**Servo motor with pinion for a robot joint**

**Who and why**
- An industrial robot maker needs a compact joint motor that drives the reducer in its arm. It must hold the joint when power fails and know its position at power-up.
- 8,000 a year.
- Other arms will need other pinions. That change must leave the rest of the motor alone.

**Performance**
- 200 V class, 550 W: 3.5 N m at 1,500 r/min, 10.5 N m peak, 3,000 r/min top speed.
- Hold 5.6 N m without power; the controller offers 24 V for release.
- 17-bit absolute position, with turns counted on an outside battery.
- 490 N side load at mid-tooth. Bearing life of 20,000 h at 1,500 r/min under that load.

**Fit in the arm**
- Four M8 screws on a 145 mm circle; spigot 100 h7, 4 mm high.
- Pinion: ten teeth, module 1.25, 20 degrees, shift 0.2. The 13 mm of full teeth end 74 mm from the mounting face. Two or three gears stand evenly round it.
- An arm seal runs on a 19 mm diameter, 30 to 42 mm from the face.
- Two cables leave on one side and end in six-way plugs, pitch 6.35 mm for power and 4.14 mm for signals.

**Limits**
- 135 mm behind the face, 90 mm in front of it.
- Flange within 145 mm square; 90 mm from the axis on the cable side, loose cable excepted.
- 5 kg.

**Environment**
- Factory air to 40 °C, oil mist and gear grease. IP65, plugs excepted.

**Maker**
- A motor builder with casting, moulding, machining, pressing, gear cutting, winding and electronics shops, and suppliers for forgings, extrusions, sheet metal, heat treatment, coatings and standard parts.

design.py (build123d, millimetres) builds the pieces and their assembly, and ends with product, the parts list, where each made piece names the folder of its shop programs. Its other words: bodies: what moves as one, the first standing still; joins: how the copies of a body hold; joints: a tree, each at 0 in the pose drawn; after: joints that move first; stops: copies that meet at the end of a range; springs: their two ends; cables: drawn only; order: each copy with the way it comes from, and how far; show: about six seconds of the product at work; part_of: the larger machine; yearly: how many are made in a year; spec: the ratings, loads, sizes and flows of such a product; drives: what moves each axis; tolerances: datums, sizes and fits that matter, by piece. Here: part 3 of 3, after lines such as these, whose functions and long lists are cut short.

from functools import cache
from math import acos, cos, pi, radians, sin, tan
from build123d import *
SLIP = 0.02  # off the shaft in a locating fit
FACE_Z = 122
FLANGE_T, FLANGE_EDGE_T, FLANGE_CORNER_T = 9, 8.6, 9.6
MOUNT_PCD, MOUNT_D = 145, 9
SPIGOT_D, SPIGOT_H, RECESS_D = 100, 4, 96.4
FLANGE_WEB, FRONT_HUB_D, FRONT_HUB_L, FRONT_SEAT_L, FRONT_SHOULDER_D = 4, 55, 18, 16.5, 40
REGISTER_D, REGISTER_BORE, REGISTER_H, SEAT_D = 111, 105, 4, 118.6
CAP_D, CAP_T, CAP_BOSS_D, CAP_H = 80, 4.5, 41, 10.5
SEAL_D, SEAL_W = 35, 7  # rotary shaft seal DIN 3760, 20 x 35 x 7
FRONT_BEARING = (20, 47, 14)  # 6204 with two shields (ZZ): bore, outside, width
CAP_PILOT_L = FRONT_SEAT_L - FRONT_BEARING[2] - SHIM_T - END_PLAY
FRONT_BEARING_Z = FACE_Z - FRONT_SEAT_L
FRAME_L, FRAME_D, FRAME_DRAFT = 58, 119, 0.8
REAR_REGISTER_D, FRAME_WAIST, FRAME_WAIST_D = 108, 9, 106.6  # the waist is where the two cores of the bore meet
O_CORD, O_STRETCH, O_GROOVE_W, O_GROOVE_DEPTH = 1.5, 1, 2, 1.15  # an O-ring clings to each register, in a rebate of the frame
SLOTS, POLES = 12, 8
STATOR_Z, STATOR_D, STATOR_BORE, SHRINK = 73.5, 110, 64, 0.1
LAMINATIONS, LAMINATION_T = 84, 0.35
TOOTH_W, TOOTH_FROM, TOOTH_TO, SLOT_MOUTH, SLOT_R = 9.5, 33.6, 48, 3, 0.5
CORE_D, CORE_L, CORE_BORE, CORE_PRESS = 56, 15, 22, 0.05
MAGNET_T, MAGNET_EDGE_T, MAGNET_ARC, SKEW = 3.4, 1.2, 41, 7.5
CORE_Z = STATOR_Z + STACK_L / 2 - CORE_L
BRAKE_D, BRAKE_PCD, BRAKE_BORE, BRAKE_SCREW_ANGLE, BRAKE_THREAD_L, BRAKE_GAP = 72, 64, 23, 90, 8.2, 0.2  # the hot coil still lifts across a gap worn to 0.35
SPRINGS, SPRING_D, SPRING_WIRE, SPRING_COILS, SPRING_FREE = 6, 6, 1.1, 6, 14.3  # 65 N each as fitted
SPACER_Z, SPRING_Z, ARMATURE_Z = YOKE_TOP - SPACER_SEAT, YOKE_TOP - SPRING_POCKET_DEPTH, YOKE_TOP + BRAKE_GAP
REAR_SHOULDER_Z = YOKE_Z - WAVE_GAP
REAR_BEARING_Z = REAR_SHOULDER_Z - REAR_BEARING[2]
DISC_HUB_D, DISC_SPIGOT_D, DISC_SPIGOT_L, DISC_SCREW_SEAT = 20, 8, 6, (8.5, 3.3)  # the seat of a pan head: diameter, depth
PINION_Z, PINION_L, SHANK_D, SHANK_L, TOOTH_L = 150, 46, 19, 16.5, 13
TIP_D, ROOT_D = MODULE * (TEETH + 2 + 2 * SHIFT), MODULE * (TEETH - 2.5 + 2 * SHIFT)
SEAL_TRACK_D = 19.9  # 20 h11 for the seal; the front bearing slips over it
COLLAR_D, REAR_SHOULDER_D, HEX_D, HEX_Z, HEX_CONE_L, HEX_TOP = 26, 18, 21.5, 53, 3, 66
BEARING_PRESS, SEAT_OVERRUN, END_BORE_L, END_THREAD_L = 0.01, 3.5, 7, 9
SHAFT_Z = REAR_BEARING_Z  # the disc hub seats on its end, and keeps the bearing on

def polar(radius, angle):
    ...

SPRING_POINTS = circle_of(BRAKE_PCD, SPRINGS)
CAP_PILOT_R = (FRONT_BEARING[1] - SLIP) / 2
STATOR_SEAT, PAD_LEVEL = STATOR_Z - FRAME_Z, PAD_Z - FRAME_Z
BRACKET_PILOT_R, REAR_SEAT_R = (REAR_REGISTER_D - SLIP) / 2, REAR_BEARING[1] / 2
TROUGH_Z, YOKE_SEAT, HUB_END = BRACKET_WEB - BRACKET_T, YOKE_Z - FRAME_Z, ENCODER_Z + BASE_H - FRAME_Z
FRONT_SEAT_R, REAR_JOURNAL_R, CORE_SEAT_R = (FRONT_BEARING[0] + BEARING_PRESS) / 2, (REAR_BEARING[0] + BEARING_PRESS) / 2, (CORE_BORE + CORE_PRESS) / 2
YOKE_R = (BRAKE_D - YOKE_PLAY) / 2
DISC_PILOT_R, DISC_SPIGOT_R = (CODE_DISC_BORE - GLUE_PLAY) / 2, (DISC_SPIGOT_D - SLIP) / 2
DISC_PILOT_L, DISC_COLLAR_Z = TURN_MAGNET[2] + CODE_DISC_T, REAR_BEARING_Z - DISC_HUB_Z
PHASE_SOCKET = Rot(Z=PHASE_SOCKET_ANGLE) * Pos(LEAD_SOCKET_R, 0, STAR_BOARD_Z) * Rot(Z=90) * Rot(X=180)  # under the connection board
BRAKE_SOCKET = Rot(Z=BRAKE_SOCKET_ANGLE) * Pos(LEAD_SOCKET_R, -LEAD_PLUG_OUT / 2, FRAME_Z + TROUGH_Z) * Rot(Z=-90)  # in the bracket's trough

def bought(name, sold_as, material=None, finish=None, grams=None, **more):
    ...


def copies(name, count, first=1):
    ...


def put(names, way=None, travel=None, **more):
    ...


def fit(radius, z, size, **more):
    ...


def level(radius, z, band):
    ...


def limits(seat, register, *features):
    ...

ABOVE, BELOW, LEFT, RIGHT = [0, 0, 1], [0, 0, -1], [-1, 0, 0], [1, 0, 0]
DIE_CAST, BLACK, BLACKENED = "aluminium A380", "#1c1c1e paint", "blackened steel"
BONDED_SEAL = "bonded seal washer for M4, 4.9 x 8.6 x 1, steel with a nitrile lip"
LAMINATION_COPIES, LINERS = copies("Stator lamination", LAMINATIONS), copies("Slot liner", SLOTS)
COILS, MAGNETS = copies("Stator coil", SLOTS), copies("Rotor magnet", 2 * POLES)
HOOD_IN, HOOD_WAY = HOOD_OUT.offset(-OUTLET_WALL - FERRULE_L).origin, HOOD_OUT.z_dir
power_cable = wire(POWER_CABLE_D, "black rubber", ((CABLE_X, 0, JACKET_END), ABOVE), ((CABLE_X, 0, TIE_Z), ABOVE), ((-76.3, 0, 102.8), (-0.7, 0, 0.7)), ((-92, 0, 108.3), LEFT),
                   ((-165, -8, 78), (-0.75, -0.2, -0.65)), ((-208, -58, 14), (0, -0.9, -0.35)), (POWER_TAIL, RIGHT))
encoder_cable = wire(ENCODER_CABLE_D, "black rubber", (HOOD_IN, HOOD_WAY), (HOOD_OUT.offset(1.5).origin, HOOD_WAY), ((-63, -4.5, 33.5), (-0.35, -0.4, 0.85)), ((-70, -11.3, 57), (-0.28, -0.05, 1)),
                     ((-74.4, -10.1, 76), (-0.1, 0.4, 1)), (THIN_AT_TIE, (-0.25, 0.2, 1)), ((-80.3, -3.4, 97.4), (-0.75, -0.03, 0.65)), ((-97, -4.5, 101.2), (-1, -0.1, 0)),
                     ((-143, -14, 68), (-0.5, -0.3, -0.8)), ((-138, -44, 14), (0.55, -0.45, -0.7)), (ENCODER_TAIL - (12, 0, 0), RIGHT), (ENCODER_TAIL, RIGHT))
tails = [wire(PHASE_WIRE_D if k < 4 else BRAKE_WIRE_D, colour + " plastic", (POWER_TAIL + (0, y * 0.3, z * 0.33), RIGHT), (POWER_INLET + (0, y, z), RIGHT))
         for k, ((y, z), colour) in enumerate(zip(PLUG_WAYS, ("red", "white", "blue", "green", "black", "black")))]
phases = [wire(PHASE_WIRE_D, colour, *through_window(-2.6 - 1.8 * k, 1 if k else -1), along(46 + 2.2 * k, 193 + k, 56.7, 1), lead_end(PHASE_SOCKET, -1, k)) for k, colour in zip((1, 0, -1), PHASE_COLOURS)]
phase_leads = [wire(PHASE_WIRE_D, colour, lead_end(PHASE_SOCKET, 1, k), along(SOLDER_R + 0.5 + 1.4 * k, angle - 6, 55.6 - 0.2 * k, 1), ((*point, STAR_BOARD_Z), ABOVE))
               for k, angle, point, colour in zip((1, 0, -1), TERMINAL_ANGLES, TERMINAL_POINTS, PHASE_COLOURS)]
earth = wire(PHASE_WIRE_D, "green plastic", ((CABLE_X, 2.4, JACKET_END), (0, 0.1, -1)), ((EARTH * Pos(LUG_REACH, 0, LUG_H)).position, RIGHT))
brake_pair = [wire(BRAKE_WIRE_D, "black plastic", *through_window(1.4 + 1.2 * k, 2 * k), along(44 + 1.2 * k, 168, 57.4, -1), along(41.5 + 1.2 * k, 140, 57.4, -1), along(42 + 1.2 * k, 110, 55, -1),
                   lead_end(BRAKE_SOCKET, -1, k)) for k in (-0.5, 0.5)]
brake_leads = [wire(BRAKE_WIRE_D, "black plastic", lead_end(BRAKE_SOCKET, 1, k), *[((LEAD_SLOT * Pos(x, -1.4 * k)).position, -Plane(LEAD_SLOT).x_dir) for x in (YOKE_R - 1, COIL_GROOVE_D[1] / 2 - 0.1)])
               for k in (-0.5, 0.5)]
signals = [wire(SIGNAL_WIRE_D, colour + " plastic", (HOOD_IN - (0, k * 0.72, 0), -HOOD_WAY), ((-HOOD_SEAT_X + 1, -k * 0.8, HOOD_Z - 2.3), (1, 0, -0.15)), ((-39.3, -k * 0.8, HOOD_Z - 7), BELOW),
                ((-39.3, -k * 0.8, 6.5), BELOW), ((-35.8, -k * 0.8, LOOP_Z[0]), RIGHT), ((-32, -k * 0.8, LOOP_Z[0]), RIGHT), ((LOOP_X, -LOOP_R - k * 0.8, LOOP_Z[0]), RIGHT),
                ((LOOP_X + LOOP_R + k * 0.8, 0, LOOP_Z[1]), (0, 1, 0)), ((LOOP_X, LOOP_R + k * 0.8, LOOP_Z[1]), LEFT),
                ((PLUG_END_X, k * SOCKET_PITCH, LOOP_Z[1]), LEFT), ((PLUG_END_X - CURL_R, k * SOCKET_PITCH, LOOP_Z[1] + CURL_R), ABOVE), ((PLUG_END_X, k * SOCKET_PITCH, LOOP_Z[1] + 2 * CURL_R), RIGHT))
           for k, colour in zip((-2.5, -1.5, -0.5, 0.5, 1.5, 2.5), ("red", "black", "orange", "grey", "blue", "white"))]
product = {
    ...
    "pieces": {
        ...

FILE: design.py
        **bought("Brake coil", "potted brake coil 24 V 12 W with leads, for a holding brake of 5.6 N m", "copper", "copper", 115),
        **bought("Brake lining", "brake friction lining 57 x 49 x 1, static friction 0.4 or more", "phenolic laminate", "#5a4632 plastic", 1.2),
        **bought("Front bearing outer ring", "BEARING 6204"),
        **bought("Front bearing inner ring", "BEARING 6204"),
        **bought("Rear bearing outer ring", "BEARING 6202"),
        **bought("Rear bearing inner ring", "BEARING 6202"),
        **bought("Bearing shim", "shim ring 37 x 47 x 0.3, selected from a set of 0.2 to 0.5", "spring steel", "steel", 1.5),
        **bought("Stator pin", "ISO2338 3x6"),
        **bought("Front O-ring", f"ORING {REGISTER_D - O_STRETCH}x{O_CORD}", "rubber NBR"),
        **bought("Rear O-ring", f"ORING {REAR_REGISTER_D - O_STRETCH}x{O_CORD}", "rubber NBR"),
        **bought("Wave washer", "wave spring washer for a 35 mm bearing, 2 fitted, 3.5 free", "spring steel", BLACKENED, 0.7),  # drawn as the ring that it fills
        **bought("Shaft seal", "rotary shaft seal DIN 3760 AS 20 x 35 x 7 FKM", "rubber FKM", "#3a241c rubber", 7),
        **bought("Sealant bead", "liquid gasket, white silicone", "silicone", "#f2eee2 rubber", 0.4),
        **bought("Bearing circlip", "circlip DIN 471 20 x 1.2", "spring steel", BLACKENED, 1.3),
        **bought("Spring washer", "spring lock washer DIN 127 M4", "spring steel", BLACKENED, 0.2),  # drawn flat and closed
        **bought("Face screw washer", BONDED_SEAL, "steel DC01", BLACKENED, 0.3),
        **bought("Yoke screw washer", BONDED_SEAL, "steel DC01", BLACKENED, 0.3),  # grease or dust in the brake's cup stays out of the encoder
        # every screw that has no spring washer goes in with thread lock
        **bought("Face screw", "ISO4762 M4x12", finish=BLACKENED),
        **bought("Frame screw", "ISO4762 M5x65", finish=BLACKENED),
        **bought("Tip screw with thread lock", "ISO4762 M4x80", finish=BLACKENED),
        **bought("Brake screw with thread lock", "ISO10642 M3x20", finish=BLACKENED),
        **bought("Yoke screw with thread lock", "ISO4762 M4x10", finish=BLACKENED),
        **bought("Disc screw with thread lock", "ISO7045 M4x16", finish=BLACKENED),
        **bought("Cover screw", "ISO4762 M4x10", finish=BLACKENED),
        **bought("Board screw", "ISO4762 M3x12", finish=BLACKENED),
        **bought("Hood screw", "ISO7045 M3x6", finish=BLACKENED),
        **bought("Clamp screw", "ISO7045 M3x8", finish=BLACKENED),
        **bought("Lead cover screw", "ISO10642 M3x6", finish=BLACKENED),
        **bought("Earth screw", "ISO7045 M4x6"),
        **bought("Earth lug", "crimp ring terminal M4, 0.75 mm2, bent 90 degrees", "copper", "tin", 0.7),
        **bought("Phase socket", "Micro-Fit 3.0 wire socket, 3 ways, 600 V 8.5 A", "PA6", "black plastic", 1.2),
        **bought("Phase plug", "Micro-Fit 3.0 wire plug, 3 ways, 600 V 8.5 A", "PA6", "black plastic", 0.9),
        **bought("Brake socket", "Micro-Fit 3.0 wire socket, 2 ways, 600 V 8.5 A", "PA6", "black plastic", 0.9),
        **bought("Brake plug", "Micro-Fit 3.0 wire plug, 2 ways, 600 V 8.5 A", "PA6", "black plastic", 0.6),
        **bought("Encoder code disc", "reflective glass code disc 26 x 12 x 1, 17 bit absolute", "glass", "clear", 1),
        **bought("Turn magnet", "ring magnet 15 x 12 x 1.5, NdFeB N35SH, magnetised across", "NdFeB", "nickel", 0.7),
        **bought("Encoder receiver", "reflective read chip with its own LED, for a 17 bit absolute encoder, 3.3 V, to 125 C", "plastic", "black plastic", 0.1),
        **bought("Board socket", "JST GH socket SM06B-GHS-TB", "PA6", "#efe9d8 plastic", 0.2),
        **bought("Board plug", "JST GH plug GHR-06V-S", "PA6", "#efe9d8 plastic", 0.2),
        **bought("Encoder cable grommet", "cable grommet 4.5 in 6.5", "rubber NBR", "black rubber", 0.1),
        **bought("Power cable grommet", "cable grommet 7 in 9", "rubber NBR", "black rubber", 0.2),
        **bought("Window grommet", "self-adhesive silicone grommet strip 4.5 x 0.4, cut to 35", "silicone", "#f2eee2 rubber", 0.1),
        **bought("Cable ferrule", "flanged crimp ferrule for a 4.5 mm cable", "brass C260", "tin", 0.3),
        **bought("Cable clamp", "cable saddle clamp with counter-shell, for a 7 mm cable", "steel DC01", BLACKENED, 1),
        **bought("Cable tie", "cable tie 2.5 mm", "PA6", "#cfcfb8 plastic", 0.2, flexible=True),
        **bought("Encoder plug", "Mini-Universal MATE-N-LOK plug, 6 ways", "PA6", "#efe6bd plastic", 3),
        **bought("Power plug", "Universal MATE-N-LOK plug, 6 ways, 600 V 19 A", "PA6", "#efe6bd plastic", 7),
    },
    "bodies": {
        "stator": ["Frame-1"],
        # the lined disc turns with the rotor, but also floats 0.1 along the hexagon when the brake lifts
        "rotor": ["Shaft-1", *copies("Rotor core", 2), *MAGNETS, "Front bearing inner ring-1", "Rear bearing inner ring-1", "Bearing circlip-1", "Pinion-1", "Tip screw with thread lock-1",
                  "Brake disc-1", *copies("Brake lining", 2), "Disc hub-1", "Encoder code disc-1", "Turn magnet-1", "Disc screw with thread lock-1"],
        "armature": ["Brake armature-1"],
    },
    "joins": [
        *[[a, b, "glue"] for a, b in zip(LAMINATION_COPIES, LAMINATION_COPIES[1:])],  # self-bonding varnish
        *[[name, "Frame-1", "press"] for name in LAMINATION_COPIES],  # the bonded stack is shrunk into the warm frame, with retaining compound
        ["Stator pin-1", "Frame-1", "press"],
        *[[name, insulator, "tie"] for name in COILS for insulator in copies("Insulator", 2)],  # wound round both
        *[[name, "Connection board-1", "solder"] for name in COILS],
        ["Connection board-1", "Insulator-2", "glue"], *[[name, "Insulator-2", "glue"] for name in LINERS],  # by the varnish that impregnates the winding
        ["Phase socket-1", "Connection board-1", "glue"], ["Phase plug-1", "Phase socket-1", "snap"],
        ["Brake socket-1", "Rear bracket-1", "glue"], ["Brake plug-1", "Brake socket-1", "snap"],
        *[[name, "Shaft-1", "press"] for name in (*copies("Rotor core", 2), "Front bearing inner ring-1", "Rear bearing inner ring-1", "Pinion-1")],
        *[[name, f"Rotor core-{k // POLES + 1}", "glue"] for k, name in enumerate(MAGNETS)],
        *[[name, "Brake disc-1", "glue"] for name in copies("Brake lining", 2)],
        ["Bearing circlip-1", "Shaft-1", "snap"],
        ["Shaft seal-1", "Front cap-1", "press"], ["Face ring-1", "Front flange-1", "glue"],
        ["Sealant bead-1", "Front cap-1", "glue"],  # it cures on the cap and only laps the nitrile ring's lip
        ["Brake coil-1", "Brake yoke-1", "glue"], ["Encoder code disc-1", "Disc hub-1", "glue"], ["Turn magnet-1", "Disc hub-1", "glue"],
        ["Encoder receiver-1", "Encoder board-1", "solder"], ["Board socket-1", "Encoder board-1", "solder"], ["Board plug-1", "Board socket-1", "snap"],
        ["Encoder cable grommet-1", "Encoder hood-1", "press"], ["Power cable grommet-1", "Lead cover-1", "press"], ["Window grommet-1", "Frame-1", "glue"],
    ],
    "joints": [
        {"name": "brake", "type": "slide", "on": "stator", "moves": "armature", "at": [0, 0, ARMATURE_Z], "axis": BELOW, "range": [0, BRAKE_GAP]},
        {"name": "shaft", "type": "hinge", "on": "stator", "moves": "rotor", "at": [0, 0, FRONT_BEARING_Z], "axis": ABOVE, "after": {"brake": BRAKE_GAP}},
    ],
    "stops": [{"joint": "brake", "at": 0, "between": ["Brake armature-1", "Brake lining-1"]}, {"joint": "brake", "at": BRAKE_GAP, "between": ["Brake armature-1", "Brake yoke-1"]}],
    "springs": [{"copy": f"Brake spring-{k + 1}", "from": ["stator", [x, y, SPRING_Z]], "to": ["armature", [x, y, ARMATURE_Z]]} for k, (x, y) in enumerate(SPRING_POINTS)],
    "drives": [
        {"joint": "shaft", "by": ["Stator coil-1", "Rotor magnet-1"], "rated": 3.5, "peak": 10.5, "speed": 18000, "brake": True},
    ],
    # Rails, all from the robot's controller, which also holds the power stage, the fuses, the overload protection and the stop circuit:
    #   U, V, W: 200 V class, 4.5 A rated and 15 A peak, by the power cable and the phase plug to the connection board and the twelve coils; earth to the lug on the frame
    #   brake: 24 V, 0.5 A, by two cores of the power cable and the brake plug to the brake coil; without it the springs hold the shaft
    #   encoder: 5 V, 0.1 A, with the RS-485 pair, by the encoder cable to the board's socket; 3.6 V, 10 microamps, from the backup battery for the turn counter alone
    "cables": [power_cable, encoder_cable, *tails, *phases, *phase_leads, earth, *brake_pair, *brake_leads, *signals],
    # Both cables come as tested harnesses, with outlet, gasket and grommet on them. The power cable's two plugs go through the frame's window before the stator goes in.
    # The brake is screwed together and tried as a unit, its disc centred on a mandrel; the rear bearing is pressed on with the shaft's front end on the anvil.
    # The pinion is seated next, with the shaft's bare rear end on the anvil, so that neither bearings nor encoder take the force; the brake holds the shaft against the tip screw's torque.
    "order": [
        {"group": "rotor", "steps": [
            put("Shaft-1"), put("Rotor core-2", BELOW, 90), put("Rotor core-1", BELOW, 80),
            *[put(name, [*polar(1, k // POLES * SKEW + k * 360 / POLES), 0], 10) for k, name in enumerate(MAGNETS)],
            put("Front flange-1", ABOVE, 60), put(["Front bearing inner ring-1", "Front bearing outer ring-1"], ABOVE, 60),
            put("Bearing circlip-1", ABOVE, 50), put("Bearing shim-1", ABOVE, 50),
            {"group": "cap", "steps": [put("Front cap-1"), put("Shaft seal-1", ABOVE, 15)]}, put("@cap", ABOVE, 50),
            put(copies("Face screw washer", 4), ABOVE, 20), put(copies("Face screw", 4), ABOVE, 30), put("Front O-ring-1", BELOW, 110)]},
        {"group": "stator", "steps": [
            put(LAMINATION_COPIES[0]), *[put(name, ABOVE, 5) for name in LAMINATION_COPIES[1:]],
            put("Insulator-2", BELOW, 20), put(LINERS, ABOVE, 40), put("Insulator-1", ABOVE, 20), put(COILS, in_place="wound"),
            put("Connection board-1", BELOW, 10), put("Phase socket-1", BELOW, 10)]},
        {"group": "brake", "steps": [
            put("Brake yoke-1"), put("Brake coil-1", ABOVE, 20), put(copies("Brake spring", SPRINGS), ABOVE, 15), put(copies("Brake spacer", 3), ABOVE, 15), put("Brake armature-1", ABOVE, 15),
            {"group": "disc", "steps": [put("Brake disc-1"), put("Brake lining-1", BELOW, 5), put("Brake lining-2", ABOVE, 5)]}, put("@disc", ABOVE, 15),
            put("Brake fixed plate-1", ABOVE, 15), put(copies("Brake screw with thread lock", 3), ABOVE, 25)]},
        {"group": "bracket", "steps": [
            put("Rear bracket-1"), put("@brake", ABOVE, 35), put(copies("Yoke screw washer", 3), BELOW, 15), put(copies("Yoke screw with thread lock", 3), BELOW, 25),
            put("Brake socket-1", ABOVE, 20), put("Brake plug-1", path=[list(Plane(BRAKE_SOCKET).x_dir * -7.2), [0, 0, 20]]), put("Rear O-ring-1", ABOVE, 20)]},
        put("Frame-1"), put("Stator pin-1", LEFT, 15), put("@stator", ABOVE, 65), put("Phase plug-1", path=[list(Plane(PHASE_SOCKET).x_dir * -7.2), [0, 0, -20]]),
        put("Window grommet-1", LEFT, 20), put("Earth lug-1", LEFT, 20), put("Spring washer-1", LEFT, 20), put("Earth screw-1", LEFT, 20),
        put("@bracket", BELOW, 25), put("@rotor", ABOVE, 105), put(copies("Frame screw", 4), BELOW, 70),
        put("Wave washer-1", BELOW, 25), put(["Rear bearing inner ring-1", "Rear bearing outer ring-1"], BELOW, 25),
        put("Pinion-1", ABOVE, 30), put("Tip screw with thread lock-1", ABOVE, 85),
        {"group": "code disc", "steps": [put("Disc hub-1"), put("Encoder code disc-1", BELOW, 5), put("Turn magnet-1", BELOW, 5)]}, put("@code disc", BELOW, 20),
        put("Disc screw with thread lock-1", BELOW, 25), put("Encoder base-1", BELOW, 15),
        {"group": "board", "steps": [put("Encoder board-1"), put("Encoder receiver-1", ABOVE, 5), put("Board socket-1", BELOW, 5)]},
        put("@board", BELOW, 10), put(copies("Board screw", 3), BELOW, 20), put("Board plug-1", LEFT, 10),
        {"group": "cover", "steps": [put("Encoder cover-1"), put("Cover gasket-1", ABOVE, 5)]}, put("@cover", BELOW, 45), put(copies("Cover screw", 3), BELOW, 45),

        {"group": "hood", "steps": [put("Encoder hood-1"), put("Encoder cable grommet-1", [round(v, 4) for v in HOOD_WAY], 8), put("Cable ferrule-1", RIGHT, 15), put("Hood gasket-1", RIGHT, 5)]},
        put("@hood", LEFT, 20), put(copies("Hood screw", 2), LEFT, 20),
        put("Lead gasket-1", LEFT, 20), put("Lead cover-1", LEFT, 20), put(copies("Lead cover screw", 2), LEFT, 20), put("Power cable grommet-1", path=[[0, 0, 3.2], [-20, 0, 0]]),
        put("Cable clamp-1", LEFT, 20), put(copies("Clamp screw", 2), LEFT, 20), put("Cable tie-1", in_place="tied"), put(["Encoder plug-1", "Power plug-1"], ABOVE, 20),
        put("Face ring-1", ABOVE, 80), put("Sealant bead-1", in_place="poured"),
    ],
    # the places of the faces hold the rotor to the rear bracket within 0.3: the read gap bears 0.5, the wave washer 1 and the brake disc 2
    "tolerances": {
        "Frame": limits([REGISTER_D / 2 + 3, 0, FRAME_L], [REGISTER_D / 2, 0, FRAME_L - 3],
                        fit(REGISTER_D / 2, FRAME_L - 3, "H7"), fit(REAR_REGISTER_D / 2, 3, "H7", position=0.03), fit(STATOR_D / 2, STATOR_SEAT + 5, "H7", position=0.03),
                        level(REAR_REGISTER_D / 2 + 3, 0, 0.05)),
        "Front flange": limits([SPIGOT_D / 2 + 5, 0, 0], [SPIGOT_D / 2, 0, 2],
                               fit(SPIGOT_D / 2, 2, "h7"), fit((REGISTER_D - SLIP) / 2, -FLANGE_T - 1.5, "h7", position=0.03),
                               fit(FRONT_BEARING[1] / 2, -FRONT_SEAT_L / 2, "H7", position=0.03, ra=0.8), level(FRONT_BEARING[1] / 2 - 1, -FRONT_SEAT_L, 0.03), level(REGISTER_D / 2 + 3, -FLANGE_T, 0.05)),
        "Front cap": limits([CAP_D / 2 - 3, 0, 0], [CAP_PILOT_R, 0, -CAP_PILOT_L / 2],
                            fit(CAP_PILOT_R, -CAP_PILOT_L / 2, "h7"), fit(SEAL_D / 2, CAP_H - SEAL_W / 2, "H8", position=0.05), level(CAP_PILOT_R - 1.5, -CAP_PILOT_L, 0.03)),
        "Rear bracket": limits([REAR_REGISTER_D / 2 + 3, 0, 0], [BRACKET_PILOT_R, 0, 2],
                               fit(BRACKET_PILOT_R, 2, "h7"), fit(REAR_SEAT_R, YOKE_SEAT - 7, "H7", position=0.03, ra=0.8), fit(BRAKE_D / 2, YOKE_SEAT + 7, "H8", position=0.05),
                               level(REAR_SEAT_R + 5, YOKE_SEAT, 0.05), level(REAR_SEAT_R + 2, HUB_END, 0.05)),
        "Shaft": limits([FRONT_SEAT_R, 0, FRONT_BEARING_Z + 5 - SHAFT_Z], [COLLAR_D / 2 - 1, 0, FRONT_BEARING_Z - SHAFT_Z],
                        *[fit(radius, z + 5 - SHAFT_Z, "h5", ra=0.8) for radius, z in ((FRONT_SEAT_R, FRONT_BEARING_Z), (CORE_SEAT_R, CORE_Z), (REAR_JOURNAL_R, REAR_BEARING_Z))],
                        fit(SEAL_TRACK_D / 2, FACE_Z + CAP_H - SHAFT_Z, "h7", ra=0.4), fit(DISC_SPIGOT_D / 2, END_BORE_L / 2, "H7", position=0.02),
                        level(REAR_SHOULDER_D / 2 - 0.5, REAR_SHOULDER_Z - SHAFT_Z, 0.1), level(REAR_JOURNAL_R - 1.5, 0, 0.05)),
        # both tapers are ground to a gauge, which shows the seam within 0.1
        "Pinion": limits([SHANK_D / 2, 0, SHANK_L / 2], [TIP_D / 4, 0, PINION_L], fit(SHANK_D / 2, SHANK_L / 2, "h7", ra=0.4)),
        "Rotor core": limits([CORE_BORE / 2 + 2, 0, 0], [CORE_BORE / 2, 0, CORE_L / 2], fit(CORE_BORE / 2, CORE_L / 2, "H6")),
        "Stator lamination": limits([TOOTH_TO, 0, 0], [STATOR_BORE / 2, 0, LAMINATION_T / 2], fit((STATOR_D + SHRINK) / 2, LAMINATION_T / 2, [-0.04, 0.07])),
        "Brake yoke": limits([BRAKE_BORE, 0, 0], [YOKE_R, 0, 5], fit(YOKE_R, 5, "h8")),
        "Disc hub": limits([DISC_HUB_D / 2 - 1, 0, DISC_COLLAR_Z], [DISC_SPIGOT_R, 0, DISC_COLLAR_Z + 3],
                           fit(DISC_SPIGOT_R, DISC_COLLAR_Z + 3, "h7"), fit(DISC_PILOT_R, DISC_PILOT_L / 2, "h7", position=0.02), level(DISC_HUB_D / 2 - 1, DISC_PILOT_L, 0.05)),
    },
    "show": [{"move": {"brake": BRAKE_GAP}, "seconds": 0.5}, {"move": {"shaft": 720}, "seconds": 2.5}, {"move": {"shaft": 90}, "seconds": 2.5}, {"move": {"brake": 0}, "seconds": 0.5}],
    "spec": {
        "grams": 4500,
        "volts": 200, "watts": 550, "rpm": 3000,  # the power is rated at 1500 r/min; 3000 is the top speed
        "ip": 65,
        "mates": [["Front flange-1", f"PCD {MOUNT_PCD}"]],
        "loads": [{"joint": "shaft", "newton_metres": 10.5}, {"on": "Pinion-1", "newtons": 490, "way": RIGHT, "at": [0, 0, PINION_Z + PINION_L - TOOTH_L / 2]}],
    },
}
